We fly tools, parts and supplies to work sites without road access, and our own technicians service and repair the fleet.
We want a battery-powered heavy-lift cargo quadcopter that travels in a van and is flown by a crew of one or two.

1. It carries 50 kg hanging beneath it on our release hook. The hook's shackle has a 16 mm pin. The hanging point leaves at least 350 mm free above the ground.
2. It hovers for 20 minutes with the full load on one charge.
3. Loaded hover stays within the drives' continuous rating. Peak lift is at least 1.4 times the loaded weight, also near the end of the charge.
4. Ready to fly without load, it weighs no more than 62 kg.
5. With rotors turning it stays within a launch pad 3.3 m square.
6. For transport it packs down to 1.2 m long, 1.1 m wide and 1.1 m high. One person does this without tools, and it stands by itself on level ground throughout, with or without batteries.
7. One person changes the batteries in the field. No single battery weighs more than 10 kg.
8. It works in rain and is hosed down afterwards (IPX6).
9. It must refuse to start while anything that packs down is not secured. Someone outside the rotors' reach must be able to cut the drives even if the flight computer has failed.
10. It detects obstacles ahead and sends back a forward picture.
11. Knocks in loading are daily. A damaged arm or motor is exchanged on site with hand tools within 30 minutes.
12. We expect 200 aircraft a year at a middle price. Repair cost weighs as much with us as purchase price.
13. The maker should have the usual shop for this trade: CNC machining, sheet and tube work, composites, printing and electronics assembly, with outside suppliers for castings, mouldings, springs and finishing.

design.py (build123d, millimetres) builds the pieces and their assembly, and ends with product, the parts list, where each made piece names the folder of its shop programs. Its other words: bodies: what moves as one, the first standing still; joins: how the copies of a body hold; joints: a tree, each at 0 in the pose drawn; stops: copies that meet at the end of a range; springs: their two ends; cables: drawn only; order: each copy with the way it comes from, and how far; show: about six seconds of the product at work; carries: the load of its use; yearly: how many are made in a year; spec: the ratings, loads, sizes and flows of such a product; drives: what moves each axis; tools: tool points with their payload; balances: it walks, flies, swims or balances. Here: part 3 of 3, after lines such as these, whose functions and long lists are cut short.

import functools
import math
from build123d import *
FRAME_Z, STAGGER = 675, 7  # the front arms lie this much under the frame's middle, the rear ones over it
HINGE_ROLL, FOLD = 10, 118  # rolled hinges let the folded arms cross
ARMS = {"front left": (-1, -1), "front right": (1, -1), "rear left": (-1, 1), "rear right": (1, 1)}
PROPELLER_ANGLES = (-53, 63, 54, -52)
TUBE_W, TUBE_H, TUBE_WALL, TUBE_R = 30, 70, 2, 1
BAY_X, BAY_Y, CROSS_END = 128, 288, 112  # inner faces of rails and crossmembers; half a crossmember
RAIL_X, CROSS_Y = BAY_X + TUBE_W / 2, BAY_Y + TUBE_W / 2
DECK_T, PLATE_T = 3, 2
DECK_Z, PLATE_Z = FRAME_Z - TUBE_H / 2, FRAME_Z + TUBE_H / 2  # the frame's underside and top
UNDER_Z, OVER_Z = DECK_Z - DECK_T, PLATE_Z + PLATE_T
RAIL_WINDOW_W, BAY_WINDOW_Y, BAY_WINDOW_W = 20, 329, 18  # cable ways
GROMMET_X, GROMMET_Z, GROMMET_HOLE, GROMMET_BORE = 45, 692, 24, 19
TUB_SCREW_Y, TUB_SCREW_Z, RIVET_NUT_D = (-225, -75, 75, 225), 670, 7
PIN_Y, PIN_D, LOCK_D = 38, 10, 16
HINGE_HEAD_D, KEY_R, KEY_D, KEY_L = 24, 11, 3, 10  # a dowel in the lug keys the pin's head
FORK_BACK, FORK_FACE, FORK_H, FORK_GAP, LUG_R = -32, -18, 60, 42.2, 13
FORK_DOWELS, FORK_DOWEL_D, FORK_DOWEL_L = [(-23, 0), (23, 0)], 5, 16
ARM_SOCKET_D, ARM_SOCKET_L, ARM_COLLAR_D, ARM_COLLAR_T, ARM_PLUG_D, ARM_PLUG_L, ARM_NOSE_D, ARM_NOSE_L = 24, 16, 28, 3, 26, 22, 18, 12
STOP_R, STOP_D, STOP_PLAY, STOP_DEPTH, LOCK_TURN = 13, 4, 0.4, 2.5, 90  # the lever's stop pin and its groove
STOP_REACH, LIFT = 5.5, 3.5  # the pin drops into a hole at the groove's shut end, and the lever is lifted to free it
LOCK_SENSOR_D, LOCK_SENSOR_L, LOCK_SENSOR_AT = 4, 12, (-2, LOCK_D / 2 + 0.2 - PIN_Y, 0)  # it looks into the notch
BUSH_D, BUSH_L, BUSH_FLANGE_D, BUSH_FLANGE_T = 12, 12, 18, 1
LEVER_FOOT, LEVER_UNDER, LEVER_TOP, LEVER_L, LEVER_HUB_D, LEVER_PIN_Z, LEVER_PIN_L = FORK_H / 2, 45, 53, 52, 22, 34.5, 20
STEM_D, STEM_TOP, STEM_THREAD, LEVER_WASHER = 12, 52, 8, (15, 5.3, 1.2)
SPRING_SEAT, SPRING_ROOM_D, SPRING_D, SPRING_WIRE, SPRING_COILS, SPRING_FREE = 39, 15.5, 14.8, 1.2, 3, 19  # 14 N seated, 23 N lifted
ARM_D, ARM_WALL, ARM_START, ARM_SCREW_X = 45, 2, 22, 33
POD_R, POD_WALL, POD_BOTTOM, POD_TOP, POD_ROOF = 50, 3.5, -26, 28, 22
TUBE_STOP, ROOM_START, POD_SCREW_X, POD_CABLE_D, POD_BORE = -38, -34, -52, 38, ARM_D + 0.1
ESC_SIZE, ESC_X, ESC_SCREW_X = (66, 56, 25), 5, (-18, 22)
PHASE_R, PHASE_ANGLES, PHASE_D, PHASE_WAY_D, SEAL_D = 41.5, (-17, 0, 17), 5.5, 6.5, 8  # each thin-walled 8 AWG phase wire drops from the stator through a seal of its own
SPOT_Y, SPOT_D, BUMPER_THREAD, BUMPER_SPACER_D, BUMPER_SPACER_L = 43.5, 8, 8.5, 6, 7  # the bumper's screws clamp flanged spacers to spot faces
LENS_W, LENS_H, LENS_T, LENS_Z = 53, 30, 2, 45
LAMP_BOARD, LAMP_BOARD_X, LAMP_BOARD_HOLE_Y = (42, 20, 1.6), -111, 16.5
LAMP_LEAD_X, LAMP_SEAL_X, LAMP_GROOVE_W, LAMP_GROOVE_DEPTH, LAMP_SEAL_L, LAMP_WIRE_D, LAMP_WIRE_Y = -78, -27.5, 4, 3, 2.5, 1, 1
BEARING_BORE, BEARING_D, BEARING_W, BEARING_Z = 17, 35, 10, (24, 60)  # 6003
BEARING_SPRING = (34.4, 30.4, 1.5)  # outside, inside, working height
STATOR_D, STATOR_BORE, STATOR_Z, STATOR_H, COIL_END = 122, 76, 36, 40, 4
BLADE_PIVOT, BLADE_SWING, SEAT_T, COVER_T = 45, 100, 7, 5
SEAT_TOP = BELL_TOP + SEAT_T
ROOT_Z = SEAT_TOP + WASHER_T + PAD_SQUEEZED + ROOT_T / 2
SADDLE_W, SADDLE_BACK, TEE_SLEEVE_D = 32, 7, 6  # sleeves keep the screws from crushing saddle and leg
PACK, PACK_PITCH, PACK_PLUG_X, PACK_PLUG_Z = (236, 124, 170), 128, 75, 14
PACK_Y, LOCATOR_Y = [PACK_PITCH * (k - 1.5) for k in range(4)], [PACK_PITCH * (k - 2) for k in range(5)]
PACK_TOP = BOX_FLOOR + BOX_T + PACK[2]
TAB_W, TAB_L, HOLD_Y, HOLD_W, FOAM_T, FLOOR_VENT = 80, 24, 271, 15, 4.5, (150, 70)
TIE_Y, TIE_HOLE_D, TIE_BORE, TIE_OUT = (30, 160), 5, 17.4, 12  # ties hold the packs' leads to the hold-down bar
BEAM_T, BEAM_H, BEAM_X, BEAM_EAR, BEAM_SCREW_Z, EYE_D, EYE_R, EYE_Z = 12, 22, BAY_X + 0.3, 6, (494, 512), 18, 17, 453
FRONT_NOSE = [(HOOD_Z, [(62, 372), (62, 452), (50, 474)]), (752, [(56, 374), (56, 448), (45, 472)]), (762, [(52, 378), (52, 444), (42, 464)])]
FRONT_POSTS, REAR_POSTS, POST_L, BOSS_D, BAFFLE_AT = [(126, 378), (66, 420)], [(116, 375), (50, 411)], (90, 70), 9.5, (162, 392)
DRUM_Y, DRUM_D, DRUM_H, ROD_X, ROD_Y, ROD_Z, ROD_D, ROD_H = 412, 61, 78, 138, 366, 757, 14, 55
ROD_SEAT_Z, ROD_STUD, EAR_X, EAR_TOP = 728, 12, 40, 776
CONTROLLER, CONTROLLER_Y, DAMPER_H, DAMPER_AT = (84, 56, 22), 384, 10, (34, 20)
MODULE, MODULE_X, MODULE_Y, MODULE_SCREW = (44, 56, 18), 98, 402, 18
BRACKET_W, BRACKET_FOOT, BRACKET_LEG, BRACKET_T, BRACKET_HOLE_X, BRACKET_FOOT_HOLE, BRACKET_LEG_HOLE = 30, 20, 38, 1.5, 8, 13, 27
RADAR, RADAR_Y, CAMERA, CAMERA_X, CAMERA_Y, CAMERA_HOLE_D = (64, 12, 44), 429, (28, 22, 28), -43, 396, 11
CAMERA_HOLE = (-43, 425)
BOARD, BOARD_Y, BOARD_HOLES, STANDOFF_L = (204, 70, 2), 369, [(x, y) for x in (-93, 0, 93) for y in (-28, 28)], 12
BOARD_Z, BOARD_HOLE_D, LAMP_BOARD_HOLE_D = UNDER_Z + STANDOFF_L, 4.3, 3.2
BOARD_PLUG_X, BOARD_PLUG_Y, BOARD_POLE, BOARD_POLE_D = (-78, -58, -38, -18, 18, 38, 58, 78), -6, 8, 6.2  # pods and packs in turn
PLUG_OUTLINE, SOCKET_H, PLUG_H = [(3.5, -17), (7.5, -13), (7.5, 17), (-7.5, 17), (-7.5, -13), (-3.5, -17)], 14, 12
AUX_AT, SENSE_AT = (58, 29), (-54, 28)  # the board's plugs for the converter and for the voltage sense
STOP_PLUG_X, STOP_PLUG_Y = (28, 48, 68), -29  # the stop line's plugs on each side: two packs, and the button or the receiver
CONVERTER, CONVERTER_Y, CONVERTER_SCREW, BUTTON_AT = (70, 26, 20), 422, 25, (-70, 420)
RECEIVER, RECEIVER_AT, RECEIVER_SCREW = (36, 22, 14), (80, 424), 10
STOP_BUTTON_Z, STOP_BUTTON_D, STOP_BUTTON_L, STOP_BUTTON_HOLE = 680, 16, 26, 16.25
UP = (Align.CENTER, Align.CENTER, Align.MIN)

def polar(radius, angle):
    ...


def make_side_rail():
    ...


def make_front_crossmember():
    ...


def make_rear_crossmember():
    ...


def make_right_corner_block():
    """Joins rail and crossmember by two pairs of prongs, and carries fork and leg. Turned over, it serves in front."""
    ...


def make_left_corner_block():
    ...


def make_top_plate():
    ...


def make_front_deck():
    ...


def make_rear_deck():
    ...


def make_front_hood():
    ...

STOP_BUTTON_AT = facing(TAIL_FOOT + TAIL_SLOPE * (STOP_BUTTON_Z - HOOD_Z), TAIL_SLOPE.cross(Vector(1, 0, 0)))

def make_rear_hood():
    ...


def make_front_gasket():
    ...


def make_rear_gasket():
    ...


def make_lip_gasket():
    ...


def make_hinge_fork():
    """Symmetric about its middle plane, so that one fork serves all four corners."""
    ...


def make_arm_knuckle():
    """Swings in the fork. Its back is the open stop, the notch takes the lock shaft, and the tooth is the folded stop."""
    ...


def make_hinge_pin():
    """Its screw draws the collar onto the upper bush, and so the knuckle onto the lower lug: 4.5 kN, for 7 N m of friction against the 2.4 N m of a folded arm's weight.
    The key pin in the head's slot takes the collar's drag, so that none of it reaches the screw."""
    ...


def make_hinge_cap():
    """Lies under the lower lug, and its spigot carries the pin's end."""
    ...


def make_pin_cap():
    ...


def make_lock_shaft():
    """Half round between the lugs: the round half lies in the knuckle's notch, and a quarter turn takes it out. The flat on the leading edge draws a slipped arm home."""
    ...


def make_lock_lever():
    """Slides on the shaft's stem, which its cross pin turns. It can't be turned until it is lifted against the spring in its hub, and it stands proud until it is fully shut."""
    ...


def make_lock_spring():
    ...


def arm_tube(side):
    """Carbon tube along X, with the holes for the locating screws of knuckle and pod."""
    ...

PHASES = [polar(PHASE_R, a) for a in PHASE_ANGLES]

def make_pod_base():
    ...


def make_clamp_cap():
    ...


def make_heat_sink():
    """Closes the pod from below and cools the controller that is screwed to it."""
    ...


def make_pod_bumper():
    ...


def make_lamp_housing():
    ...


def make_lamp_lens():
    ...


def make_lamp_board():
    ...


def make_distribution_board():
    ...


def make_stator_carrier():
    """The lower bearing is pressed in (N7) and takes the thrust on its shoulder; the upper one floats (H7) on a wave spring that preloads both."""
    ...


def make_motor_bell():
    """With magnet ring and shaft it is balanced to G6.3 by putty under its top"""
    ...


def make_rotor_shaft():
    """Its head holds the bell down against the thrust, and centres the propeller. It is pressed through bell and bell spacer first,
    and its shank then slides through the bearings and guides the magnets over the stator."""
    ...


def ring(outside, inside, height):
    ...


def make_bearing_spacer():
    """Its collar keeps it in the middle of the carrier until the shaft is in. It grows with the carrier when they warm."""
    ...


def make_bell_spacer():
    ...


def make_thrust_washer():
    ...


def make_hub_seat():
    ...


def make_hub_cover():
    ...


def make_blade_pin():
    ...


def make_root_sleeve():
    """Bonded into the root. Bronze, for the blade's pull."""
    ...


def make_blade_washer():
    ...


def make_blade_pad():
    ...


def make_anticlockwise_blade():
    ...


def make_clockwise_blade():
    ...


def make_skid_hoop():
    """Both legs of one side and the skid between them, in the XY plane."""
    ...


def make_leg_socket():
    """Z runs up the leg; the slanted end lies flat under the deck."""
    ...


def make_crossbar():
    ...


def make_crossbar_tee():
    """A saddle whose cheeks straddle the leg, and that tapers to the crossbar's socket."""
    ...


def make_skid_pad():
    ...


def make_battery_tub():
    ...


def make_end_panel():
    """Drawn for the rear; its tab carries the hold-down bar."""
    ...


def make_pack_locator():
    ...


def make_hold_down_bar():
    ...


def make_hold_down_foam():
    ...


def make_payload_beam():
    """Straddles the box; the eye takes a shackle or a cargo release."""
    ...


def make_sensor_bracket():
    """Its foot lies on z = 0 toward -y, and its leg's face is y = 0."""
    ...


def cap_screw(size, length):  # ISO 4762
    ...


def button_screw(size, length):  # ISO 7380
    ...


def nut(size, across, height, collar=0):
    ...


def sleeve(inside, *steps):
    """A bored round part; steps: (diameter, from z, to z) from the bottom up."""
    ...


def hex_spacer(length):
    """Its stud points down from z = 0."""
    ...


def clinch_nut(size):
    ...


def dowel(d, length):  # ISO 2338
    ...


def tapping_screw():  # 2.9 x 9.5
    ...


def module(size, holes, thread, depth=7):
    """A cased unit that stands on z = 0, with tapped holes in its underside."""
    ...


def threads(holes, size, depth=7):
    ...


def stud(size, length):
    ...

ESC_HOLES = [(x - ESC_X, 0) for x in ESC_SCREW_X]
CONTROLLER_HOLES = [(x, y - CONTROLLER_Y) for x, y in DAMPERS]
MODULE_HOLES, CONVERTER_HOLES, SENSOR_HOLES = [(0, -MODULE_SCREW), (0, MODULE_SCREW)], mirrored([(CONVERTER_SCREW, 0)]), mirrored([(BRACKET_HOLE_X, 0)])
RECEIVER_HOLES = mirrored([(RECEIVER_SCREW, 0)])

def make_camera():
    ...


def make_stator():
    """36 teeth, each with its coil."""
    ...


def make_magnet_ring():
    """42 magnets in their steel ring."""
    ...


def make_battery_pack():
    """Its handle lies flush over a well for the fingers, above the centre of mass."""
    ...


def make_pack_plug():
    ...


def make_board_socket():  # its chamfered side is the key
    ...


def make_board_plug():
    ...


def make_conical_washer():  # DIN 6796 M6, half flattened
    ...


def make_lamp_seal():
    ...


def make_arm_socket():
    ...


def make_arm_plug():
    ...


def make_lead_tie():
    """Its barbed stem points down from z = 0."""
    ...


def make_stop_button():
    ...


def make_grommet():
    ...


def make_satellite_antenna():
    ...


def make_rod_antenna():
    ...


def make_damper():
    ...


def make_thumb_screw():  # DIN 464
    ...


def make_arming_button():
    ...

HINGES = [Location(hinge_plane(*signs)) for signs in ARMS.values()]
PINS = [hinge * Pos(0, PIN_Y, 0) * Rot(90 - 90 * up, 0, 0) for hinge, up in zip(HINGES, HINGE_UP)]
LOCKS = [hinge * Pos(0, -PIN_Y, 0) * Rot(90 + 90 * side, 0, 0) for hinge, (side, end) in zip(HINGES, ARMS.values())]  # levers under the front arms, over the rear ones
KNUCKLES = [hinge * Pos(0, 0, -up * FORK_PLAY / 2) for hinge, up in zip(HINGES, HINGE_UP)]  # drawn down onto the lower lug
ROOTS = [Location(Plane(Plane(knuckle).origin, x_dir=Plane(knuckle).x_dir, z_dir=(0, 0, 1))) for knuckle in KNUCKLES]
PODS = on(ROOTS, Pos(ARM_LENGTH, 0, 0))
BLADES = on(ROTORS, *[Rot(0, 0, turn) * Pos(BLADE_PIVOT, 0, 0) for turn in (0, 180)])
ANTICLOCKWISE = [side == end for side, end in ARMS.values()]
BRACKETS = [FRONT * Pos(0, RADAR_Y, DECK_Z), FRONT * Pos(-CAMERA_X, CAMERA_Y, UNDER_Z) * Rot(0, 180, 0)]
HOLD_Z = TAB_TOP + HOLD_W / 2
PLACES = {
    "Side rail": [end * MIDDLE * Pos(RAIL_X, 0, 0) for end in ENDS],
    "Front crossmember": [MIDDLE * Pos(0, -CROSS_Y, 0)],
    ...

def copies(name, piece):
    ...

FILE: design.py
if __name__ == "__main__":
    assembly = Compound(children=[
        *copies("Side rail", make_side_rail()),  # Side rail
        *copies("Front crossmember", make_front_crossmember()),  # Front crossmember
        *copies("Rear crossmember", make_rear_crossmember()),  # Rear crossmember
        *copies("Left corner block", make_left_corner_block()),  # Left corner block
        *copies("Right corner block", make_right_corner_block()),  # Right corner block
        *copies("Top plate", make_top_plate()),  # Top plate
        *copies("Front deck", make_front_deck()),  # Front deck
        *copies("Rear deck", make_rear_deck()),  # Rear deck
        *copies("Frame screw", button_screw(5, 14)),  # Frame screw
        *copies("Rivet nut", sleeve(5, (RIVET_NUT_D, -11, -4), (RIVET_NUT_D + 2, -4, -TUBE_WALL), (RIVET_NUT_D, -TUBE_WALL, 0))),  # Rivet nut
        *copies("Grommet", make_grommet()),  # Grommet
        *copies("Front hood", make_front_hood()),  # Front hood
        *copies("Rear hood", make_rear_hood()),  # Rear hood
        *copies("Front gasket", make_front_gasket()),  # Front gasket
        *copies("Rear gasket", make_rear_gasket()),  # Rear gasket
        *copies("Lip gasket", make_lip_gasket()),  # Lip gasket
        *copies("Hood insert", sleeve(4, (5, -8, 0))),  # Hood insert
        *copies("Hood screw", button_screw(4, 10)),  # Hood screw
        *copies("Front post", hex_spacer(POST_L[0])),  # Front post
        *copies("Rear post", hex_spacer(POST_L[1])),  # Rear post
        *copies("Skid hoop", make_skid_hoop()),  # Skid hoop
        *copies("Skid pad", make_skid_pad()),  # Skid pad
        *copies("Leg socket", make_leg_socket()),  # Leg socket
        *copies("Leg bolt", button_screw(8, 90)),  # Leg bolt
        *copies("Socket bolt", button_screw(5, 40)),  # Socket bolt
        *copies("Socket nut", nut(5, 8, 4.7, 6.2)),  # Socket nut
        *copies("Crossbar", make_crossbar()),  # Crossbar
        *copies("Crossbar tee", make_crossbar_tee()),  # Crossbar tee
        *copies("Tee sleeve", ring(TEE_SLEEVE_D, 4.3, SADDLE_W)),  # Tee sleeve
        *copies("Tee screw", button_screw(4, 40)),  # Tee screw
        *copies("Saddle nut", nut(4, 7, 3.2, 5)),  # Saddle nut
        *copies("Tee bolt", button_screw(4, 30)),  # Tee bolt
        *copies("Tee nut", nut(4, 7, 3.2, 5)),  # Tee nut
        *copies("Battery tub", make_battery_tub()),  # Battery tub
        *copies("End panel", make_end_panel()),  # End panel
        *copies("Panel nut", clinch_nut(4)),  # Panel nut
        *copies("Panel screw", button_screw(4, 6)),  # Panel screw
        *copies("Tub screw", button_screw(5, 12)),  # Tub screw
        *copies("Pack locator", make_pack_locator()),  # Pack locator
        *copies("Locator screw", tapping_screw()),  # Locator screw
        *copies("Payload beam", make_payload_beam()),  # Payload beam
        *copies("Beam nut", clinch_nut(5)),  # Beam nut
        *copies("Beam screw", button_screw(5, 12)),  # Beam screw
        *copies("Battery pack", make_battery_pack()),  # Battery pack
        *copies("Pack plug", make_pack_plug()),  # Pack plug
        *copies("Hold-down bar", make_hold_down_bar()),  # Hold-down bar
        *copies("Hold-down foam", make_hold_down_foam()),  # Hold-down foam
        *copies("Lead tie", make_lead_tie()),  # Lead tie
        *copies("Tab nut", clinch_nut(5)),  # Tab nut
        *copies("Thumb screw", make_thumb_screw()),  # Thumb screw
        *copies("Hinge fork", make_hinge_fork()),  # Hinge fork
        *copies("Arm knuckle", make_arm_knuckle()),  # Arm knuckle
        *copies("Fork bolt", cap_screw(6, 20)),  # Fork bolt
        *copies("Fork dowel", dowel(FORK_DOWEL_D, FORK_DOWEL_L)),  # Fork dowel
        *copies("Arm socket", make_arm_socket()),  # Arm socket
        *copies("Arm plug", make_arm_plug()),  # Arm plug
        *copies("Hinge bush", sleeve(PIN_D + 0.03, (BUSH_D + 0.04, BUSH_FLANGE_T - BUSH_L, 0), (BUSH_FLANGE_D, 0, BUSH_FLANGE_T))),  # Hinge bush
        *copies("Hinge pin", make_hinge_pin()),  # Hinge pin
        *copies("Key pin", dowel(KEY_D, KEY_L)),  # Key pin

        *copies("Hinge cap", make_hinge_cap()),  # Hinge cap
        *copies("Conical washer", make_conical_washer()),  # Conical washer
        *copies("Hinge screw", button_screw(6, 12)),  # Hinge screw
        *copies("Lock shaft", make_lock_shaft()),  # Lock shaft
        *copies("Lock lever", make_lock_lever()),  # Lock lever
        *copies("Lock spring", make_lock_spring()),  # Lock spring
        *copies("Lever washer", ring(*LEVER_WASHER)),  # Lever washer
        *copies("Lever screw", button_screw(5, 8)),  # Lever screw
        *copies("Lever pin", dowel(STOP_D, LEVER_PIN_L)),  # Lever pin
        *copies("Stop pin", dowel(STOP_D, LEVER_PIN_L)),  # Stop pin
        *copies("Lock sensor", Cylinder(LOCK_SENSOR_D / 2, LOCK_SENSOR_L, align=UP)),  # Lock sensor
        *copies("Left arm tube", arm_tube(-1)),  # Left arm tube
        *copies("Right arm tube", arm_tube(1)),  # Right arm tube
        *copies("Knuckle screw", button_screw(5, 8)),  # Knuckle screw
        *copies("Pod base", make_pod_base()),  # Pod base
        *copies("Clamp cap", make_clamp_cap()),  # Clamp cap
        *copies("Heat sink", make_heat_sink()),  # Heat sink
        *copies("Pod bumper", make_pod_bumper()),  # Pod bumper
        *copies("Lamp housing", make_lamp_housing()),  # Lamp housing
        *copies("Stator carrier", make_stator_carrier()),  # Stator carrier
        *copies("Clamp screw", cap_screw(5, 20)),  # Clamp screw
        *copies("Pod screw", button_screw(5, 14)),  # Pod screw
        *copies("Sink screw", button_screw(4, 10)),  # Sink screw
        *copies("Speed controller", module(ESC_SIZE, ESC_HOLES, 4)),  # Speed controller
        *copies("Controller screw", button_screw(4, 8)),  # Controller screw
        *copies("Bumper spacer", sleeve(4.3, (BUMPER_SPACER_D, 0, BUMPER_SPACER_L - 1), (9, BUMPER_SPACER_L - 1, BUMPER_SPACER_L))),  # Bumper spacer
        *copies("Bumper screw", button_screw(4, 14)),  # Bumper screw
        *copies("Lamp screw", button_screw(4, 10)),  # Lamp screw
        *copies("Lamp lens", make_lamp_lens()),  # Lamp lens
        *copies("Lamp board", make_lamp_board()),  # Lamp board
        *copies("Lamp board screw", tapping_screw()),  # Lamp board screw
        *copies("Carrier screw", cap_screw(6, 16)),  # Carrier screw
        *copies("Roof bush", sleeve(PHASE_D, (SEAL_D + 0.7, -5.5, 0), (SEAL_D + 1.8, 0, 1))),  # Roof bush
        *copies("Lamp seal", make_lamp_seal()),  # Lamp seal
        *copies("Stator", make_stator()),  # Stator
        *copies("Bearing outer ring", ring(BEARING_D, 23.2, BEARING_W)),  # Bearing outer ring
        *copies("Bearing inner ring", ring(22.8, BEARING_BORE, BEARING_W)),  # Bearing inner ring
        *copies("Bearing spring", ring(*BEARING_SPRING)),  # Bearing spring
        *copies("Bearing spacer", make_bearing_spacer()),  # Bearing spacer
        *copies("Bell spacer", make_bell_spacer()),  # Bell spacer
        *copies("Thrust washer", make_thrust_washer()),  # Thrust washer
        *copies("Shaft screw", button_screw(8, 16)),  # Shaft screw
        *copies("Motor bell", make_motor_bell()),  # Motor bell
        *copies("Rotor shaft", make_rotor_shaft()),  # Rotor shaft
        *copies("Hub seat", make_hub_seat()),  # Hub seat
        *copies("Magnet ring", make_magnet_ring()),  # Magnet ring
        *copies("Hub screw", cap_screw(5, 14)),  # Hub screw
        *copies("Hub cover", make_hub_cover()),  # Hub cover
        *copies("Blade pin", make_blade_pin()),  # Blade pin
        *copies("Pin cap", make_pin_cap()),  # Pin cap
        *copies("Pin screw", button_screw(6, 12)),  # Pin screw
        *copies("Blade washer", make_blade_washer()),  # Blade washer
        *copies("Blade pad", make_blade_pad()),  # Blade pad
        *copies("Root sleeve", make_root_sleeve()),  # Root sleeve
        *copies("Anticlockwise blade", make_anticlockwise_blade()),  # Anticlockwise blade
        *copies("Clockwise blade", make_clockwise_blade()),  # Clockwise blade
        *copies("Flight controller", module(CONTROLLER, CONTROLLER_HOLES, 3)),  # Flight controller
        *copies("Damper", make_damper()),  # Damper
        *copies("Damper screw", button_screw(3, 8)),  # Damper screw
        *copies("Satellite receiver", module(MODULE, MODULE_HOLES, 4)),  # Satellite receiver
        *copies("Data radio", module(MODULE, MODULE_HOLES, 4)),  # Data radio
        *copies("Converter", module(CONVERTER, CONVERTER_HOLES, 4)),  # Converter
        *copies("Stop receiver", module(RECEIVER, RECEIVER_HOLES, 4)),  # Stop receiver
        *copies("Module screw", button_screw(4, 8)),  # Module screw
        *copies("Sensor bracket", make_sensor_bracket()),  # Sensor bracket
        *copies("Bracket nut", clinch_nut(4)),  # Bracket nut
        *copies("Bracket screw", button_screw(4, 8)),  # Bracket screw
        *copies("Radar", module((RADAR[0], RADAR[2], RADAR[1]), SENSOR_HOLES, 3)),  # Radar
        *copies("Camera", make_camera()),  # Camera
        *copies("Sensor screw", button_screw(3, 6)),  # Sensor screw
        *copies("Camera grommet", sleeve(3, (CAMERA_HOLE_D + 0.4, -DECK_T - 1.5, 0), (CAMERA_HOLE_D + 3, 0, 1.5))),  # Camera grommet
        *copies("Satellite antenna", make_satellite_antenna()),  # Satellite antenna
        *copies("Antenna nut", nut(12, 18, 6)),  # Antenna nut
        *copies("Rod antenna", make_rod_antenna()),  # Rod antenna
        *copies("Rod nut", nut(6, 10, 3)),  # Rod nut
        *copies("Distribution board", make_distribution_board()),  # Distribution board
        *copies("Board socket", make_board_socket()),  # Board socket
        *copies("Board plug", make_board_plug()),  # Board plug
        *copies("Standoff", sleeve(4, (7.1, 0, STANDOFF_L))),  # Standoff
        *copies("Board screw", button_screw(4, 8)),  # Board screw
        *copies("Arming button", make_arming_button()),  # Arming button
        *copies("Stop button", make_stop_button()),  # Stop button
        *copies("Button nut", nut(STOP_BUTTON_D, 24, 8)),  # Button nut
    ])


# ---------------------------------------------------------------- the product

BLACK, ALLOY, HARD, SHEET, STAINLESS = "black anodised", "aluminium 6061-T6", "aluminium 7075-T6", "aluminium 5052-H32", "stainless steel 303"
MADE = [
    (ALLOY, BLACK, ["Side rail", "Front crossmember", "Rear crossmember", "Top plate", "Front deck", "Rear deck", "Skid hoop", "Leg socket", "Crossbar", "Payload beam", "Hold-down bar",
                    "Lock lever", "Pod base", "Clamp cap", "Heat sink", "Stator carrier", "Pin cap"]),
    (ALLOY, "aluminium", ["Bearing spacer"]),
    (HARD, BLACK, ["Left corner block", "Right corner block", "Hinge fork", "Arm knuckle", "Motor bell", "Hub seat", "Hub cover"]),
    (SHEET, "#2c2e2e paint", ["Battery tub", "End panel", "Sensor bracket"]),
    ("stainless steel 420", "stainless steel", ["Hinge pin", "Lock shaft", "Rotor shaft", "Blade pin"]),
    (STAINLESS, "stainless steel", ["Hinge cap", "Bell spacer", "Thrust washer"]),
    ("stainless steel 304", "stainless steel", ["Lock spring"]),
    ("phosphor bronze", "bronze", ["Root sleeve"]),
    ("PC-ABS", "#ff580d plastic", ["Front hood", "Rear hood"]),
    ("PC-ABS", "black plastic", ["Lamp housing"]),
    ("PA12", "black plastic", ["Crossbar tee"]),
    ("PA6", "black plastic", ["Pack locator"]),
    ("acetal (POM)", "black plastic", ["Blade washer"]),
    ("acrylic", "white plastic", ["Lamp lens"]),
    ("rubber EPDM", "black rubber", ["Skid pad", "Blade pad", "Pod bumper"]),
    ("foam", "black rubber", ["Front gasket", "Rear gasket", "Lip gasket", "Hold-down foam"]),  # closed-cell, self-adhesive
    ("FR4", "green plastic", ["Distribution board", "Lamp board"]),
]
STANDARD = {  # the machine screws are class 10.9 and plated; those without a lock nut carry a locking patch
    "ISO7380 M3x6": ["Sensor screw"], "ISO7380 M3x8": ["Damper screw"], "ISO7380 M4x6": ["Panel screw"], "ISO7380 M4x8": ["Controller screw", "Module screw", "Bracket screw", "Board screw"],
    "ISO7380 M4x10": ["Sink screw", "Lamp screw", "Hood screw"], "ISO7380 M4x14": ["Bumper screw"], "ISO7380 M4x30": ["Tee bolt"], "ISO7380 M4x40": ["Tee screw"],
    "ISO7380 M5x8": ["Knuckle screw", "Lever screw"], "ISO7380 M5x12": ["Tub screw", "Beam screw"], "ISO7380 M5x14": ["Frame screw", "Pod screw"], "ISO7380 M5x40": ["Socket bolt"],
    "ISO7380 M6x12": ["Hinge screw", "Pin screw"], "ISO7380 M8x16": ["Shaft screw"], "ISO7380 M8x90": ["Leg bolt"], "ISO4762 M5x14": ["Hub screw"],
    "ISO4762 M5x20": ["Clamp screw"], "ISO4762 M6x16": ["Carrier screw"], "ISO4762 M6x20": ["Fork bolt"], "TAPPING 2.9x9.5": ["Lamp board screw", "Locator screw"],
    "ISO10511 M4": ["Tee nut", "Saddle nut"], "ISO7040 M5": ["Socket nut"], "ISO4035 M6": ["Rod nut"], "ISO4035 M12": ["Antenna nut"], "ISO4035 M16x1": ["Button nut"],
    "ISO2338 3x10": ["Key pin"], "ISO2338 4x20": ["Lever pin", "Stop pin"], "ISO2338 5x16": ["Fork dowel"],
    "CLINCH M4": ["Panel nut", "Bracket nut"], "CLINCH M5": ["Beam nut", "Tab nut"], "INSERT M4x8": ["Hood insert"], "STANDOFF M4x12": ["Standoff"],
    "BEARING 6003": ["Bearing outer ring", "Bearing inner ring"],
}
MOTOR = "frameless outrunner motor 122 x 40, 36 slots 42 poles, 50 rpm/V, 69 V 5200 W, varnished, 8 AWG leads with sealed plugs"


def unit(name, material, finish, grams, tapped_holes=None):
    return {"bought": name, "material": material, "finish": finish, "grams": grams, **({"threads": tapped_holes} if tapped_holes else {})}


UNITS = {
    "Stator": unit(MOTOR, "electrical steel M270-35A", "copper", 1480),
    "Magnet ring": unit(MOTOR, "mild steel S235", "zinc steel", 455),
    "Speed controller": unit("potted sensorless speed controller 80 V, 120 A, 200 A for 3 s, adjustable current limit, PWM and CAN, 1 m supply leads of 8 AWG, sealed sockets for phases and lamp", ALLOY, BLACK, 235, threads(ESC_HOLES, 4)),
    # The tubes are bought by the length, then cut and drilled in a jig
    "Left arm tube": unit("carbon fibre tube 45 x 41 x 640, drilled left-hand", "carbon fibre", "#222421 plastic", 265),
    "Right arm tube": unit("carbon fibre tube 45 x 41 x 640, drilled right-hand", "carbon fibre", "#222421 plastic", 265),
    **{f"{hand} blade": unit(f"folding propeller blade 56 x 20 in, {hand.lower()}, carbon-filled nylon, sold in balanced pairs", "PA6-GF30", "#222421 plastic", 240) for hand in ("Anticlockwise", "Clockwise")},
    "Hinge bush": unit("flanged plain bush 10 x 12 x 12, wrapped bronze", "phosphor bronze", "bronze", 4),
    "Conical washer": unit("conical spring washer DIN 6796 M6, 6.4 x 14 x 1.5", "spring steel", "blackened steel", 1.5),
    "Lever washer": unit("large washer ISO 7093 M5, 5.3 x 15 x 1.2", "stainless steel 304", "stainless steel", 1.5),
    "Bearing spring": unit("bearing preload wave spring for a 35 bore, 3 high when free, 100 N at 1.5", "stainless spring steel 301", "stainless steel", 0.6),
    "Lock sensor": unit("sealed inductive proximity sensor 4 x 12, range 2.5, 12 V 0.1 W", STAINLESS, "stainless steel", 1),
    "Arm socket": unit("sealed keyed panel socket M24 x 1.5, two 100 A (200 A for 3 s, for 8 AWG) and eight signal contacts", "PA6", "black plastic", 16, stud(ARM_SOCKET_D, ARM_SOCKET_L)),
    "Arm plug": unit("sealed keyed latching cable plug, two 100 A (200 A for 3 s, for 8 AWG) and eight signal snap-in crimp contacts, with an 18.5 mm corrugated sleeve", "PA6", "black plastic", 24),
    "Bumper spacer": unit("flanged spacer 4.3 x 6 x 7, flange 9 x 1", STAINLESS, "stainless steel", 1),
    "Battery pack": unit("sealed smart lithium battery pack 18S 68.4 V 22 Ah 200 A with BMS protection, switch, power button, latching stop input and thermistors", ALLOY, "dark grey paint", 8825),
    "Pack plug": unit("sealed keyed two-pole anti-spark battery plug 180 A with stop contacts, latching", "PA6", "black plastic", 25),
    "Board socket": unit("sealed keyed two-pole board socket, 8 mm contacts, 180 A", "PA6", "black plastic", 16),
    "Board plug": unit("sealed keyed two-pole cable plug, 8 mm snap-in crimp contacts, 180 A", "PA6", "black plastic", 18),
    "Flight controller": unit("flight controller 12 V 5 W, three IMUs, barometer, compass, CAN", ALLOY, "dark grey paint", 110, threads(CONTROLLER_HOLES, 3)),
    "Satellite receiver": unit("RTK satellite receiver 12 V 2 W", ALLOY, "dark grey paint", 55, threads(MODULE_HOLES, 4)),
    "Data radio": unit("data and video radio 12 V 8 W, two SMA ports", ALLOY, "dark grey paint", 70, threads(MODULE_HOLES, 4)),
    "Converter": unit("sealed DC converter 80 V to 12 V 5 A", ALLOY, "aluminium", 70, threads(CONVERTER_HOLES, 4)),
    "Stop receiver": unit("sealed radio emergency stop receiver 12 V 1 W with a normally open relay contact", ALLOY, "dark grey paint", 22, threads(RECEIVER_HOLES, 4)),
    "Radar": unit("obstacle radar 77 GHz 12 V 2 W", "PC", "black plastic", 50, threads(SENSOR_HOLES, 3)),
    "Camera": unit("sealed forward camera 12 V 1 W", ALLOY, BLACK, 30, threads(SENSOR_HOLES, 3)),
    "Satellite antenna": unit("helical satellite antenna 61 x 78 with M12 stud, base seal and SMA lead", "ASA", "#2c2e2e plastic", 70, stud(12, 12)),
    "Rod antenna": unit("rod antenna 14 x 55 with M6 stud, base seal and SMA lead", "ASA", "#2c2e2e plastic", 12, stud(6, ROD_STUD)),
    "Damper": unit("rubber mount 10 x 10, M3 male and female", "rubber NR", "black rubber", 2, stud(3, 5) + [{"male": False, "d": 3, "pitch": 0.5, "from": [0, 0, DAMPER_H], "to": [0, 0, DAMPER_H - 6]}]),
    "Rivet nut": unit("blind rivet nut M5, flush head", "stainless steel 304", "stainless steel", 2, [{"male": False, "d": 5, "pitch": 0.8, "from": [0, 0, 0], "to": [0, 0, -11]}]) | {"set": True},
    **{name: unit(f"hexagon spacer M4 x {length}, male and female", ALLOY, "aluminium", length // 9, stud(4, 7) + [{"male": False, "d": 4, "pitch": 0.7, "from": [0, 0, length], "to": [0, 0, length - 10]}])
       for name, length in zip(("Front post", "Rear post"), POST_L)},
    "Tee sleeve": unit("round spacer 6 x 4.3 x 32", ALLOY, BLACK, 1.2),
    "Thumb screw": unit("knurled thumb screw DIN 464 M5x20", STAINLESS, "stainless steel", 17, stud(5, 20)),
    "Roof bush": unit("push-in single wire seal 5.5 x 8", "rubber EPDM", "black rubber", 0.2),
    "Lamp seal": unit("push-in seal 8 x 2.5 for two wires of 1 mm", "rubber EPDM", "black rubber", 0.2),
    "Lead tie": unit("push-mount cable tie 4.8 for a 5 mm hole", "PA6", "black plastic", 1),
    "Grommet": unit("grommet 19 x 24", "rubber EPDM", "black rubber", 2),
    "Camera grommet": unit("push-in cable grommet 3 x 11", "rubber EPDM", "black rubber", 1),
    "Arming button": unit("sealed panel push button 12 V 1 A", "PA6", "red plastic", 4),
    "Stop button": unit("sealed latching mushroom stop button 16 mm, 12 V 1 A", "PA6", "red plastic", 12, stud(STOP_BUTTON_D, 14)),
}
PIECES = {name: {"folder": name.lower().replace(" ", "_").replace("-", "_"), "material": material, "finish": finish} for material, finish, names in MADE for name in names}
PIECES |= {name: {"bought": size} for size, names in STANDARD.items() for name in names} | UNITS


def every(*names):
    return [f"{name}-{k + 1}" for name in names for k in range(len(PLACES[name]))]


def share(k, parts, *names):
    """Of each piece's copies, split evenly into parts, the k-th."""
    return [copy for name in names for copy in every(name)[k * len(PLACES[name]) // parts:(k + 1) * len(PLACES[name]) // parts]]


def place_of(copy):
    name, _, number = copy.rpartition("-")
    return PLACES[name][int(number) - 1]


def point(place, *xyz):
    return [round(v, 3) for v in (place * Pos(*xyz)).position]


def way(place, *xyz):
    return [round(v, 6) for v in (place * Pos(*xyz)).position - place.position]


def join(how, small, large):
    """Each copy of the small piece with the copy of the large one that it belongs to."""
    large = every(*large) if isinstance(large, tuple) else every(large)
    return [[copy, large[k * len(large) // len(PLACES[small])], how] for k, copy in enumerate(every(small))]


def put(names, direction, travel, **more):
    return {"put": names, "from": list(direction), "travel": travel, **more}


def fit(names, travel=60, sense=1):
    """Steps that bring the copies in along their own Z, those of one direction together."""
    steps = {}
    for copy in names:
        steps.setdefault(tuple(v + 0.0 for v in way(place_of(copy), 0, 0, sense)), []).append(copy)
    return [put(together, direction, travel) for direction, together in steps.items()]


def group(name, first, steps, direction, travel):
    return [{"group": name, "steps": [{"put": [first]}, *steps]}, put(["@" + name], direction, travel)]


ABOVE, BELOW = (0, 0, 1), (0, 0, -1)
TUBES = [f"{'Left' if side < 0 else 'Right'} arm tube-{1 if end < 0 else 2}" for side, end in ARMS.values()]
CORNER_BLOCKS = [f"{'Left' if side < 0 else 'Right'} corner block-{1 if end < 0 else 2}" for side, end in ARMS.values()]
BLADE_COPIES = every("Anticlockwise blade")[:2] + every("Clockwise blade") + every("Anticlockwise blade")[2:]
ARM_PIECES = ["Arm knuckle", "Hinge bush", "Lock sensor", "Knuckle screw", "Pod base", "Clamp cap", "Clamp screw", "Pod screw", "Heat sink", "Sink screw", "Speed controller", "Controller screw", "Pod bumper", "Bumper spacer", "Bumper screw",
              "Lamp housing", "Lamp screw", "Lamp lens", "Lamp board", "Lamp board screw", "Stator carrier", "Carrier screw", "Roof bush", "Lamp seal", "Stator", "Bearing outer ring", "Bearing spring"]
ROTOR_PIECES = ["Motor bell", "Magnet ring", "Rotor shaft", "Bearing inner ring", "Bearing spacer", "Bell spacer", "Thrust washer", "Shaft screw", "Hub seat", "Hub screw", "Hub cover", "Blade pin", "Blade washer",
                "Pin cap", "Pin screw"]


def parked(k):
    """Joint values that lay an arm's blades back along it and open its lock."""
    (name, (side, end)), turn = list(ARMS.items())[k], math.degrees(math.atan2(*way(PODS[k], 1, 0, 0)[1::-1])) + 90 - PROPELLER_ANGLES[k]
    return {f"{name} rotor": round((turn + side * (12 if end < 0 else 0) + 180) % 360 - 180), f"{name} blade 1": 88, f"{name} blade 2": -88, f"{name} lift": LIFT, f"{name} lock": LOCK_TURN}


BODIES, JOINTS, STOPS, SPRINGS, DRIVES = {"frame": ["Rear crossmember-1"]}, [], [], [], []
for k, (name, (side, end)) in enumerate(ARMS.items()):
    arm, lock, lever, lift, rotor = (f"{name} {word}" for word in ("arm", "lock", "lever", "lift", "rotor"))
    fork, knuckle = f"Hinge fork-{k + 1}", f"Arm knuckle-{k + 1}"
    BODIES[arm] = [TUBES[k], *share(k, 4, *ARM_PIECES)]
    BODIES[lock] = share(k, 4, "Lock shaft", "Lever washer", "Lever screw", "Lock spring")
    BODIES[lever] = share(k, 4, "Lock lever", "Lever pin", "Stop pin")
    BODIES[rotor] = share(k, 4, *ROTOR_PIECES)
    beside = parked((k + 2) % 4) | ({f"{list(ARMS)[k + 2]} fold": FOLD} if end < 0 else {})  # the rear arm is folded first
    JOINTS += [
        {"name": lock, "type": "hinge", "on": "frame", "moves": lock, "at": point(LOCKS[k], 0, 0, 0), "axis": way(HINGES[k], 0, 0, 1), "range": [0, LOCK_TURN], "after": {lift: LIFT}, "holds_by": [f"Stop pin-{k + 1}", fork]},
        {"name": lift, "type": "slide", "on": lock, "moves": lever, "at": point(LOCKS[k], 0, 0, LEVER_PIN_Z), "axis": way(LOCKS[k], 0, 0, 1), "range": [0, LIFT]},
        # The lock shaft holds the arm open; folded, the friction that the hinge screw sets holds it
        {"name": f"{name} fold", "type": "hinge", "on": "frame", "moves": arm, "at": point(PINS[k], 0, 0, 0), "axis": way(HINGES[k], 0, 0, 1), "range": [0, FOLD], "after": parked(k) | beside, "holds_by": [f"Lock shaft-{k + 1}", knuckle]},
        {"name": rotor, "type": "hinge", "on": arm, "moves": rotor, "at": point(PODS[k], 0, 0, STATOR_Z), "axis": list(ABOVE)},
    ]
    STOPS += [{"joint": lock, "at": at, "between": [f"Stop pin-{k + 1}", fork]} for at in (0, LOCK_TURN)] + [{"joint": f"{name} fold", "at": at, "between": [knuckle, fork]} for at in (0, FOLD)]
    STOPS += [{"joint": lift, "at": 0, "between": [f"Lock lever-{k + 1}", fork]}, {"joint": lift, "at": LIFT, "between": [f"Lever pin-{k + 1}", f"Lock shaft-{k + 1}"]}]
    SPRINGS.append({"copy": f"Lock spring-{k + 1}", "from": [lever, point(LOCKS[k], 0, 0, SPRING_SEAT)], "to": [lock, point(LOCKS[k], 0, 0, STEM_TOP)]})
    # The motor drives the propeller directly. The speed controller's current limit sets the peak, and the speed is that without load
    DRIVES.append({"joint": rotor, "by": [f"Stator-{k + 1}", f"Magnet ring-{k + 1}"], "rated": 21, "peak": 31, "speed": 3420 * 6, "brake": False})
    for j in (0, 1):
        blade, n = f"{name} blade {j + 1}", 2 * k + j
        BODIES[blade] = [BLADE_COPIES[n], *share(n, 8, "Root sleeve", "Blade pad")]
        JOINTS.append({"name": blade, "type": "hinge", "on": rotor, "moves": blade, "at": point(BLADES[n], 0, 0, ROOT_Z), "axis": list(ABOVE), "range": [-BLADE_SWING, BLADE_SWING],
                       "holds_by": [f"Blade pad-{2 * n + 1}", f"Blade washer-{2 * n + 1}"]})
        STOPS += [{"joint": blade, "at": sense * BLADE_SWING, "between": [BLADE_COPIES[n], f"Hub screw-{4 * k + (3 + (sense > 0) if j == 0 else 2 - (sense > 0))}"]} for sense in (-1, 1)]

JOINS = [
    *[[f"{hand} corner block-{k + 1}", tube, "glue"] for hand, rail in zip(("Left", "Right"), every("Side rail")) for k, member in enumerate(every("Front crossmember", "Rear crossmember")) for tube in (rail, member)],
    *[[copy, f"Side rail-{1 + k // 4}", "crimp"] for k, copy in enumerate(every("Rivet nut"))], *join("press", "Hood insert", ("Front hood", "Rear hood")),
    *join("press", "Panel nut", "Battery tub"), *join("press", "Beam nut", "Battery tub"), *join("press", "Tab nut", "End panel"),
    *join("press", "Bracket nut", "Front deck"), *join("press", "Camera grommet", "Front deck"), *join("press", "Standoff", "Rear deck"), *join("snap", "Lead tie", "Hold-down bar"),
    *join("snap", "Arming button", "Rear deck"), *join("glue", "Hold-down foam", "Hold-down bar"), *join("glue", "Lip gasket", "Top plate"),
    *join("glue", "Front gasket", "Front deck"), *join("glue", "Rear gasket", "Rear deck"),
    *[[copy, f"Skid hoop-{1 + k % 2}", "press"] for k, copy in enumerate(every("Skid pad"))],
    *join("press", "Pack plug", "Battery pack"), *join("solder", "Board socket", "Distribution board"), *join("press", "Board plug", "Board socket"), *join("press", "Arm plug", "Arm socket"),
    *join("press", "Hinge bush", "Arm knuckle"), *join("press", "Lever pin", "Lock lever"), *join("press", "Stop pin", "Lock lever"), *join("press", "Key pin", "Hinge fork"), *join("glue", "Lock sensor", "Arm knuckle"),
    *[[dowel_copy, CORNER_BLOCKS[k], "press"] for k in range(4) for dowel_copy in share(k, 4, "Fork dowel")],
    *[[tube, f"Arm knuckle-{k + 1}", "glue"] for k, tube in enumerate(TUBES)], *[[tube, f"Clamp cap-{k + 1}", "clamp"] for k, tube in enumerate(TUBES)],
    *join("press", "Roof bush", "Pod base"), *[[seal, f"{host}-{k + 1}", "press"] for k in range(4) for seal, host in zip(share(k, 4, "Lamp seal"), ("Pod base", "Lamp housing"))],
    *join("glue", "Lamp lens", "Lamp housing"), *join("glue", "Stator", "Stator carrier"), *join("glue", "Magnet ring", "Motor bell"),
    *join("press", "Bearing outer ring", "Stator carrier")[::2], *join("press", "Rotor shaft", "Motor bell"), *join("press", "Bell spacer", "Rotor shaft"), *join("press", "Blade pin", "Hub seat"),
    *[[f"Root sleeve-{n + 1}", blade, "glue"] for n, blade in enumerate(BLADE_COPIES)], *[[pad, BLADE_COPIES[n // 2], "glue"] for n, pad in enumerate(every("Blade pad"))],
]


def frame_order():
    steps = [{"put": ["Rear crossmember-1"]}, *fit(every("Grommet"), 10), put(["Left corner block-2"], (-1, 0, 0), 50), put(["Right corner block-2"], (1, 0, 0), 50)]
    for k in (0, 1):
        steps += group(f"rail {k + 1}", f"Side rail-{k + 1}", fit(share(k, 2, "Rivet nut"), 20), (0, -1, 0), 50)
    steps += group("front end", "Front crossmember-1", [put(["Left corner block-1"], (-1, 0, 0), 50), put(["Right corner block-1"], (1, 0, 0), 50)], (0, -1, 0), 50)
    radar, camera = [group(f"sensor {k + 1}", f"Sensor bracket-{k + 1}", [*fit([sensor]), *fit(share(k, 2, "Sensor screw"))], way(BRACKETS[k], 0, 0, 1), 60) + fit(share(k, 2, "Bracket screw"))
                     for k, sensor in enumerate(("Radar-1", "Camera-1"))]
    avionics = [*fit(every("Bracket nut"), 10), *fit(every("Camera grommet"), 10), *radar, *group("controller", "Flight controller-1", fit(every("Damper"), 20), ABOVE, 60),
                *fit(every("Damper screw")), *fit(every("Satellite receiver", "Data radio")), *fit(every("Module screw")[:4]), *camera]
    steps += group("front deck", "Front deck-1", avionics, BELOW, 90)
    power = [*fit(every("Standoff"), 20), *fit(every("Arming button"), 30), *group("board", "Distribution board-1", fit(every("Board socket"), 20), ABOVE, 40), *fit(every("Board screw")), *fit(every("Converter", "Stop receiver")), *fit(every("Module screw")[4:])]
    steps += group("rear deck", "Rear deck-1", power, BELOW, 90)
    return steps + [*fit(every("Top plate")), *fit(every("Frame screw"))]


def skid_order():
    steps = []
    for k in (0, 1):
        ends = [k, k + 2]
        hoop = [{"put": [f"Skid pad-{n + 1}"], "along": f"Skid hoop-{k + 1}"} for n in ends]
        for n in ends:
            hoop += [*fit([f"Leg socket-{n + 1}"]), *fit([f"Socket bolt-{n + 1}"]), *fit([f"Socket nut-{n + 1}"])]
        steps += group(f"skid {k + 1}", f"Skid hoop-{k + 1}", hoop, BELOW, 40)
    steps += fit(every("Leg bolt"), 110)
    for k in (0, 1):
        bar = []
        for n in (2 * k, 2 * k + 1):
            tee = f"Crossbar tee-{n + 1}"
            bar += [put([tee], way(place_of(tee), -1, 0, 0), 50), *fit([f"Tee bolt-{n + 1}"]), *fit([f"Tee nut-{n + 1}"])]
        steps += group(f"crossbar {k + 1}", f"Crossbar-{k + 1}", bar, way(place_of(tee), 0, 0, -1), 130)
    return steps + fit(every("Tee sleeve")) + fit(every("Tee screw")) + fit(every("Saddle nut"))


def box_order():
    box = [*fit(every("Panel nut", "Beam nut"), 10), *fit(every("Pack locator"), 40), *fit(every("Locator screw"))]
    for k in (0, 1):
        box += group(f"panel {k + 1}", f"End panel-{k + 1}", fit([f"Tab nut-{k + 1}"], 10), (0, 2 * k - 1, 0), 40)
    box += [*fit(every("Panel screw")), put(["Payload beam-1"], BELOW, 60), *fit(every("Beam screw"))]
    return group("box", "Battery tub-1", box, BELOW, 240) + fit(every("Tub screw"), 30)


def arm_order(k):
    def mine(*names):
        return share(k, 4, *names)

    name, outward = list(ARMS)[k], way(HINGES[k], 1, 0, 0)
    (low_outer, top_outer), (low_inner, top_inner), (roof_seal, lamp_seal) = mine("Bearing outer ring"), mine("Bearing inner ring"), mine("Lamp seal")
    rotor = [*fit(mine("Rotor shaft"), 90), *fit(mine("Bell spacer"), 60, -1), *fit(mine("Magnet ring"), 60, -1)]
    motor = [*fit(mine("Stator")), put([low_outer, low_inner], BELOW, 30), *fit(mine("Bearing spacer")), *fit(mine("Bearing spring"), 30), put([top_outer, top_inner], ABOVE, 30),
             *group(f"{name} bell", *mine("Motor bell"), rotor, ABOVE, 70), *fit(mine("Thrust washer"), 20, -1), *fit(mine("Shaft screw"))]
    # The lamp's lead is plugged on before its board goes in. The lamp and phase leads are plugged into the controller before it closes the pod, and its own leads hang out of the neck
    lamp = [put([lamp_seal], BELOW, 10), *fit(mine("Lamp board"), 30), *fit(mine("Lamp board screw"), 30), *fit(mine("Lamp lens"), 10)]
    pod = [*fit(mine("Roof bush")), put([roof_seal], ABOVE, 10), *group(f"{name} lamp", *mine("Lamp housing"), lamp, ABOVE, 80), *fit(mine("Lamp screw")),
           *group(f"{name} motor", *mine("Stator carrier"), motor, ABOVE, 80), *fit(mine("Carrier screw"), 80),
           *group(f"{name} sink", *mine("Heat sink"), [*fit(mine("Speed controller")), *fit(mine("Controller screw"))], BELOW, 50), *fit(mine("Sink screw")),
           put(mine("Pod bumper"), outward, 70), *fit(mine("Bumper spacer"), 20), *fit(mine("Bumper screw"))]
    # The leads go through the tube with the pod, and their contacts snap into the arm plug, which is pushed home before the knuckle closes over it
    arm = [*fit(mine("Hinge bush"), 20), *fit(mine("Lock sensor"), 30, -1), put([TUBES[k]], outward, 100), *fit(mine("Knuckle screw")), *group(f"{name} pod", *mine("Pod base"), pod, outward, 120),
           *fit(mine("Pod screw")), put(mine("Clamp cap"), BELOW, 40), *fit(mine("Clamp screw"))]
    return [*fit(mine("Fork dowel", "Arm socket"), 30), *group(f"{name} fork", *mine("Hinge fork"), fit(mine("Key pin"), 20), outward, 60), *fit(mine("Fork bolt")), *fit(mine("Arm plug")),
            *group(f"{name} arm", *mine("Arm knuckle"), arm, outward, 60),
            *fit(mine("Hinge pin"), 80), *fit(mine("Hinge cap"), 20, -1), *fit(mine("Conical washer"), 20), *fit(mine("Hinge screw"), 30), *fit(mine("Lock shaft"), 90, -1),
            *group(f"{name} lever", *mine("Lock lever"), fit(mine("Stop pin"), 30, -1), way(LOCKS[k], 0, 0, 1), 30), put(mine("Lever pin"), way(HINGES[k], 0, 1, 0), 30),
            *fit(mine("Lock spring"), 30), *fit(mine("Lever washer"), 20), *fit(mine("Lever screw"), 30)]


def propeller_order(k):
    washers, pads = share(k, 4, "Blade washer"), share(k, 4, "Blade pad")
    steps = [*group(f"hub {k + 1}", f"Hub seat-{k + 1}", fit(share(k, 4, "Blade pin"), 40, -1), ABOVE, 30), *fit(share(k, 4, "Hub screw")), *fit(washers[::2], 30)]
    for j in (0, 1):
        n = 2 * k + j
        steps += group(f"blade {n + 1}", BLADE_COPIES[n], [*fit([f"Root sleeve-{n + 1}"], 20), put([pads[2 * j]], BELOW, 10), put([pads[2 * j + 1]], ABOVE, 10)], ABOVE, 40)
    return steps + [*fit(washers[1::2], 20), *fit([f"Hub cover-{k + 1}"], 20), *fit(share(k, 4, "Pin cap"), 20), *fit(share(k, 4, "Pin screw"), 30)]


def closing_order():
    front = [*fit(share(0, 2, "Hood insert"), 110), *fit(every("Satellite antenna", "Rod antenna"), 40), *fit(every("Antenna nut", "Rod nut"), 140), *fit(every("Front post"), 110)]
    rear = [*fit(every("Stop button"), 40), *fit(every("Button nut"), 30), *fit(share(1, 2, "Hood insert"), 90), *fit(every("Rear post"), 90)]
    # The leads of packs and arms pass grommets and rails with bare contacts, which then snap into the board plugs
    return [*fit(every("Board plug"), 30), *fit(every("Front gasket", "Rear gasket", "Lip gasket"), 100), *group("front hood", "Front hood-1", front, ABOVE, 120),
            *group("rear hood", "Rear hood-1", rear, ABOVE, 120), *fit(every("Hood screw"), 60), *fit(every("Battery pack"), 260),
            *group("hold-down", "Hold-down bar-1", [put(["Hold-down foam-1"], BELOW, 10), *fit(every("Lead tie"), 20)], ABOVE, 90), *fit(every("Thumb screw"), 40), *fit(every("Pack plug"), 30)]


ORDER = frame_order() + skid_order() + box_order() + [step for k in range(4) for step in arm_order(k)] + closing_order() + [step for k in range(4) for step in propeller_order(k)]


def cable(d, colour, *legs):
    """legs: (body, points) in turn; a point's three further numbers are the cable's direction there."""
    stations = [(body, Vector(*p[:3]), p[3:]) for body, points in legs for p in points]
    spots = [p for body, p, heading in stations]
    ways = [Vector(*heading) if heading else ((spots[k + 1] - p).normalized() if k + 1 < len(spots) else Vector()) + ((p - spots[k - 1]).normalized() if k else Vector()) for k, (body, p, heading) in enumerate(stations)]
    return {"d": d, "finish": f"{colour} rubber", "through": [[body, [round(v, 2) for v in p], [round(v, 3) for v in w.normalized()]] for (body, p, heading), w in zip(stations, ways)]}


def bay_window(side, end, lane):
    return [(side * x, end * y, FRAME_Z + lane) for x, y in ((CROSS_END - 4, BAY_WINDOW_Y), (CROSS_END + 9, BAY_WINDOW_Y))]


def rail_way(side, start, lane):
    return [(side * RAIL_X, start * y, FRAME_Z + lane) for y in (BAY_Y + 12, BAY_Y - 40, 40 - BAY_Y, -12 - BAY_Y)]


# Across the hinge the leads run in a corrugated sleeve, which is fast to the arm plug and slides in the tube: it is stiff enough to push back the 80 mm that folding draws out.
# Behind it they lie as a loose helix with 92 mm of slack
SLEEVE_LEAD_D, SLEEVE_END, SLACK_R, SLACK_START, SLACK_PITCH, SLACK_TURNS = 18.5, 130, 16, 150, 150, 3
POD_LEAD_D = 6.5  # 8 AWG, fine-stranded in silicone


def to_socket(k, d, colour, start, lane):
    """On through the corner block to the back of the arm socket."""
    return cable(d, colour, ("frame", start + [point(ROOTS[k], FORK_BACK - ARM_SOCKET_L - back, 0, lane) for back in (18, 0)]))


def to_pod(k, d, colour, lane):
    """From the sleeve through the tube to the speed controller."""
    slack = [point(ROOTS[k], SLACK_START + SLACK_PITCH * n / 6, *polar(SLACK_R, 120 * lane + 60 * n)) for n in range(6 * SLACK_TURNS + 1)]
    pod = [point(PODS[k], x, -7 * lane, -11) for x in (TUBE_STOP - 14, ESC_X - ESC_SIZE[0] / 2)]
    return cable(d, colour, (f"{list(ARMS)[k]} arm", [point(ROOTS[k], SLEEVE_END, *polar(3.8, 120 * lane)), *slack, *pod]))


# Supply: four packs of 68.4 V, 22 Ah in parallel, 200 A each; 230 A in loaded hover, by 8 AWG pairs to the distribution board.
# 68.4 V, fused at 150 A for each pod: board to arm socket, and arm plug to speed controller, by 8 AWG pairs; 57 A in hover, 87 A at the motor's rating, 162 A for 3 s.
# From each 120 A speed controller: three 8 AWG phase wires to the stator (83 A in hover, 110 A rated, limited to 162 A), and 12 V to the lamp board.
# 68.4 V, fused at 2 A: board to converter. 12 V, 5 A: converter to stop receiver and flight controller, which feeds receiver, radio, radar, camera and lock sensors.
# Signals: pulse and CAN from the flight controller to each speed controller; voltage sense, arming button and the four lock sensors to the flight controller.
# Button and sensors only bar arming on the ground, so a broken wire stops nothing in flight.
# Stop: the stop button, or the stop receiver from outside the rotors' reach, closes the stop line. That opens the switches in all four packs and so cuts the drives, without the flight controller.
# The packs hold the stop, for the receiver loses its supply with them: each stays off until the line is open and its own button is pressed.
PLUG_TOP, PLUG_Y, MODULE_TOP = BOARD_Z + BOARD[2] + SOCKET_H + PLUG_H, BOARD_Y + BOARD_PLUG_Y, DECK_Z + MODULE[2]
CONTROLLER_TOP, BOARD_TOP, ESC_TOP, STOP_Y = DECK_Z + DAMPER_H + CONTROLLER[2], BOARD_Z + BOARD[2], POD_BOTTOM + ESC_SIZE[2], BOARD_Y + STOP_PLUG_Y

def from_pack(k, aside, above):
    """From a pack's plug through the ties and both grommets; aside and above: its place in the bundle."""
    side, y = list(ARMS.values())[k][0], PACK_Y[k] + 11
    tied = [(side * (HOLD_W / 2 + TIE_OUT + aside), along, HOLD_Z + above, 0, 1, 0) for along in TIE_Y if along > y]
    return [(side * (PACK_PLUG_X + 2 * aside), y, PACK_TOP + PACK_PLUG_Z / 2, 0, 1, 0), *tied, *[(side * (GROMMET_X + aside), y, GROMMET_Z + above, 0, 1, 0) for y in (BAY_Y - 2, BAY_Y + TUBE_W + 2)]]


CABLES = []
for k, (name, (side, end)) in enumerate(ARMS.items()):
    arm, pod_x, pack_x, stop_x = f"{name} arm", side * BOARD_PLUG_X[7 if end > 0 else 5], side * BOARD_PLUG_X[6 if end > 0 else 4], side * STOP_PLUG_X[end > 0]
    for pole, colour in ((1, "red"), (-1, "black")):
        y, lane = PLUG_Y + pole * BOARD_POLE, end * (10.5 + 3.5 * pole)
        start = [(pod_x, y, PLUG_TOP, *ABOVE), (pod_x + side * 10, y - 13 - 3 * pole, PLUG_TOP + 16 + 4 * pole)] + bay_window(side, 1, lane) + (rail_way(side, 1, lane) if end < 0 else [])
        CABLES += [to_socket(k, POD_LEAD_D, colour, start, 7 * end * (pole > 0)), to_pod(k, POD_LEAD_D, colour, pole)]
        arch = (pack_x + (side * GROMMET_X - pack_x) / 3, y - 16, PLUG_TOP + 19 + 4 * pole)
        CABLES.append(cable(7, "black", ("frame", from_pack(k, -3.6 * pole * end, -3.6 * end) + [arch, (pack_x, y, PLUG_TOP, *BELOW)])))
    CABLES.append(cable(2.5, "black", ("frame", from_pack(k, 0, -7.2 * end) + [(stop_x, STOP_Y - 3, BOARD_TOP + 20), (stop_x, STOP_Y, BOARD_TOP, *BELOW)])))
    start = [(side * CONTROLLER[0] / 2, -CONTROLLER_Y + 16 + 5 * end, CONTROLLER_TOP - 8), (side * 72, -350 + 5 * end, FRAME_Z)] + bay_window(side, -1, 7 * (end < 0)) + (rail_way(side, -1, 0) if end > 0 else [])
    CABLES += [to_socket(k, 4.5, "grey", start, -7 * end), to_pod(k, 4.5, "grey", 0)]
    plug = [point(HINGES[k], FORK_BACK + ARM_COLLAR_T + ARM_PLUG_L, 0, 0)]
    CABLES.append(cable(SLEEVE_LEAD_D, "black", ("frame", plug), (arm, [point(ROOTS[k], x, 0, 0) for x in (ARM_START, SLEEVE_END)])))
    x, y, z = LOCK_SENSOR_AT  # its lead runs beside the sleeve, and loops back into it
    route = [(x, y + LOCK_SENSOR_L, z), (x + 8, -11, 0), (ARM_START, -11, 0), (SLEEVE_END, -11, 0), (SLACK_START + 20, -11, 0), (SLACK_START + 29, -2, 0), (SLACK_START + 20, 7, 0), (SLEEVE_END, -5, 0)]
    CABLES.append(cable(2, "grey", (arm, [point(KNUCKLES[k], *p) for p in route])))
    for x, y in PHASES:
        route = [(x - 7.5, y, ESC_TOP), (x, y, POD_ROOF), (x, y, STATOR_Z)]
        CABLES.append(cable(PHASE_D, "black", (arm, [(*point(PODS[k], *p), *ABOVE) for p in route])))
    for y, colour in ((-LAMP_WIRE_Y, "red"), (LAMP_WIRE_Y, "black")):
        groove = [(LAMP_SEAL_X - 3, y, POD_TOP - 0.8), (LAMP_SEAL_X - 6, y, POD_TOP - 0.8), (LAMP_LEAD_X + 7, y, POD_TOP - 2.2), (LAMP_LEAD_X + 3.5, y, POD_TOP - 2.2)]
        route = [(-22, y, ESC_TOP), *[(LAMP_SEAL_X, y, POD_ROOF + z) for z in (-2, 0, 2)], *groove, *[(LAMP_LEAD_X, y, POD_TOP + z) for z in (1.5, 3, 5)], (LAMP_LEAD_X - 8, y, LENS_Z - 3), (LAMP_BOARD_X, y, LENS_Z - 5)]
        CABLES.append(cable(LAMP_WIRE_D, colour, (arm, [point(PODS[k], *p) for p in route])))
for side, source in ((1, [(CONVERTER[0] / 2, CONVERTER_Y, DECK_Z + 12), (58, 422, 668), (92, 402, 690), (99, 352, 686)]), (-1, [(SENSE_AT[0], BOARD_Y + SENSE_AT[1], BOARD_TOP), (-62, 394, 678), (-97, 380, 686), (-99, 350, 680)])):
    CABLES.append(cable(4, "grey", ("frame", source + bay_window(side, 1, 0) + rail_way(side, 1, 14) + bay_window(side, -1, 14)[::-1] + [(side * 50, -352, 690), (side * 25, -CONTROLLER_Y + 16, CONTROLLER_TOP)])))
CABLES += [cable(d, colour, ("frame", route)) for d, colour, route in [
    (4, "red", [(AUX_AT[0], BOARD_Y + AUX_AT[1], BOARD_TOP), (48, 399, 676), (30, 410, 677), (24, CONVERTER_Y, DECK_Z + CONVERTER[2])]),
    (3, "grey", [(CONVERTER[0] / 2, CONVERTER_Y + 7, DECK_Z + 7), (RECEIVER_AT[0] - RECEIVER[0] / 2, RECEIVER_AT[1] + 5, DECK_Z + 7)]),
    (2.5, "black", [(*RECEIVER_AT, DECK_Z + RECEIVER[2]), (92, 408, 672), (98, 380, 674), (92, 340, 668), (76, 337, 664), (STOP_PLUG_X[2], STOP_Y, BOARD_TOP)]),
    (2.5, "black", [point(STOP_BUTTON_AT, 0, 0, -STOP_BUTTON_L), (-12, 404, 682), (-70, 384, 682), (-94, 372, 676), (-92, 340, 668), (-76, 337, 664), (-STOP_PLUG_X[2], STOP_Y, BOARD_TOP)]),
    (3, "grey", [(*BUTTON_AT, UNDER_Z + 19), (-69, 414, 673), (-66, 402, 671), (SENSE_AT[0] - 10, BOARD_Y + SENSE_AT[1], BOARD_TOP)]),
    *[(4, "grey", [(s * CONTROLLER[0] / 2, -CONTROLLER_Y - 12, CONTROLLER_TOP - 12), (s * (MODULE_X - MODULE[0] / 2), -MODULE_Y, MODULE_TOP - 8)]) for s in (-1, 1)],
    (3, "grey", [(0, -CONTROLLER_Y - 18, CONTROLLER_TOP), (0, -410, 696), (0, -428, 702), (0, -RADAR_Y - RADAR[1] / 2, DECK_Z + BRACKET_LEG_HOLE + RADAR[2] / 2)]),
    (3, "black", [(-30, -CONTROLLER_Y - CONTROLLER[1] / 2, CONTROLLER_TOP - 10), *[(CAMERA_HOLE[0], -CAMERA_HOLE[1], z, *BELOW) for z in (DECK_Z + 3, UNDER_Z - 2)], (CAMERA_X, -CAMERA_Y - 18, UNDER_Z - BRACKET_LEG_HOLE + CAMERA[2] / 2)]),
    (3, "black", [(-MODULE_X, -MODULE_Y, MODULE_TOP), (-70, -408, 705), (-12, -DRUM_Y, 728), (0, -DRUM_Y, FRONT_NOSE[-1][0] - 12)]),
    (3, "black", [(MODULE_X + 8, -MODULE_Y, MODULE_TOP), (110, -378, 690), (126, -364, 722), (ROD_X, -ROD_Y, ROD_Z - ROD_STUD)]),
    (3, "black", [(MODULE_X - 8, -MODULE_Y, MODULE_TOP), (60, -398, 712), (-100, -368, 720), (-128, -364, 726), (-ROD_X, -ROD_Y, ROD_Z - ROD_STUD)]),
]]


def spin(turns):
    return {f"{name} rotor": (360 if anticlockwise else -360) * turns for name, anticlockwise in zip(ARMS, ANTICLOCKWISE)}


PARKED = {joint: value for k in range(4) for joint, value in parked(k).items()}
product = {
    "name": "Heavy-lift cargo quadcopter",
    "yearly": 200,
    "pieces": PIECES,
    "bodies": BODIES,
    "joins": JOINS,
    "joints": JOINTS,
    "stops": STOPS,
    "springs": SPRINGS,
    "drives": DRIVES,
    "tools": [{"on": "Payload beam-1", "at": [0, 0, EYE_Z], "payload_kg": 50}],
    "balances": True,
    "cables": CABLES,
    "order": ORDER,
    "carries": [{"on": ["Payload beam-1"], "newtons": 490}],
    "show": [
        {"move": spin(4), "seconds": 3, "steady": True},
        {"move": {joint: spin(4)[joint] + value for joint, value in PARKED.items() if joint.endswith("rotor")}, "seconds": 0.6},
        {"move": {joint: value for joint, value in PARKED.items() if not joint.endswith(("rotor", "lock"))}, "seconds": 0.8},
        {"move": {f"{name} lock": LOCK_TURN for name in ARMS}, "seconds": 0.4},
        # One side is folded after the other, which keeps the weight between the pads
        *[{"move": {f"{end} {side} fold": FOLD}, "seconds": 0.6} for side in ("left", "right") for end in ("rear", "front")],
    ],
    "spec": {
        "grams": 26700 + 35300,
        "volts": 68.4, "watts": 15700, "run_hours": 0.33,
        "ip": 6,  # bay, pods and cable ways are open and drain; what keeps the water out are the sealed packs, units and plugs, the potted controllers and the boards' varnish
        "loads": [{"on": f"Hub seat-{k + 1}", "newtons": 590, "way": list(ABOVE), "at": point(PODS[k], 0, 0, SEAT_TOP)} for k in range(4)],
    },
}
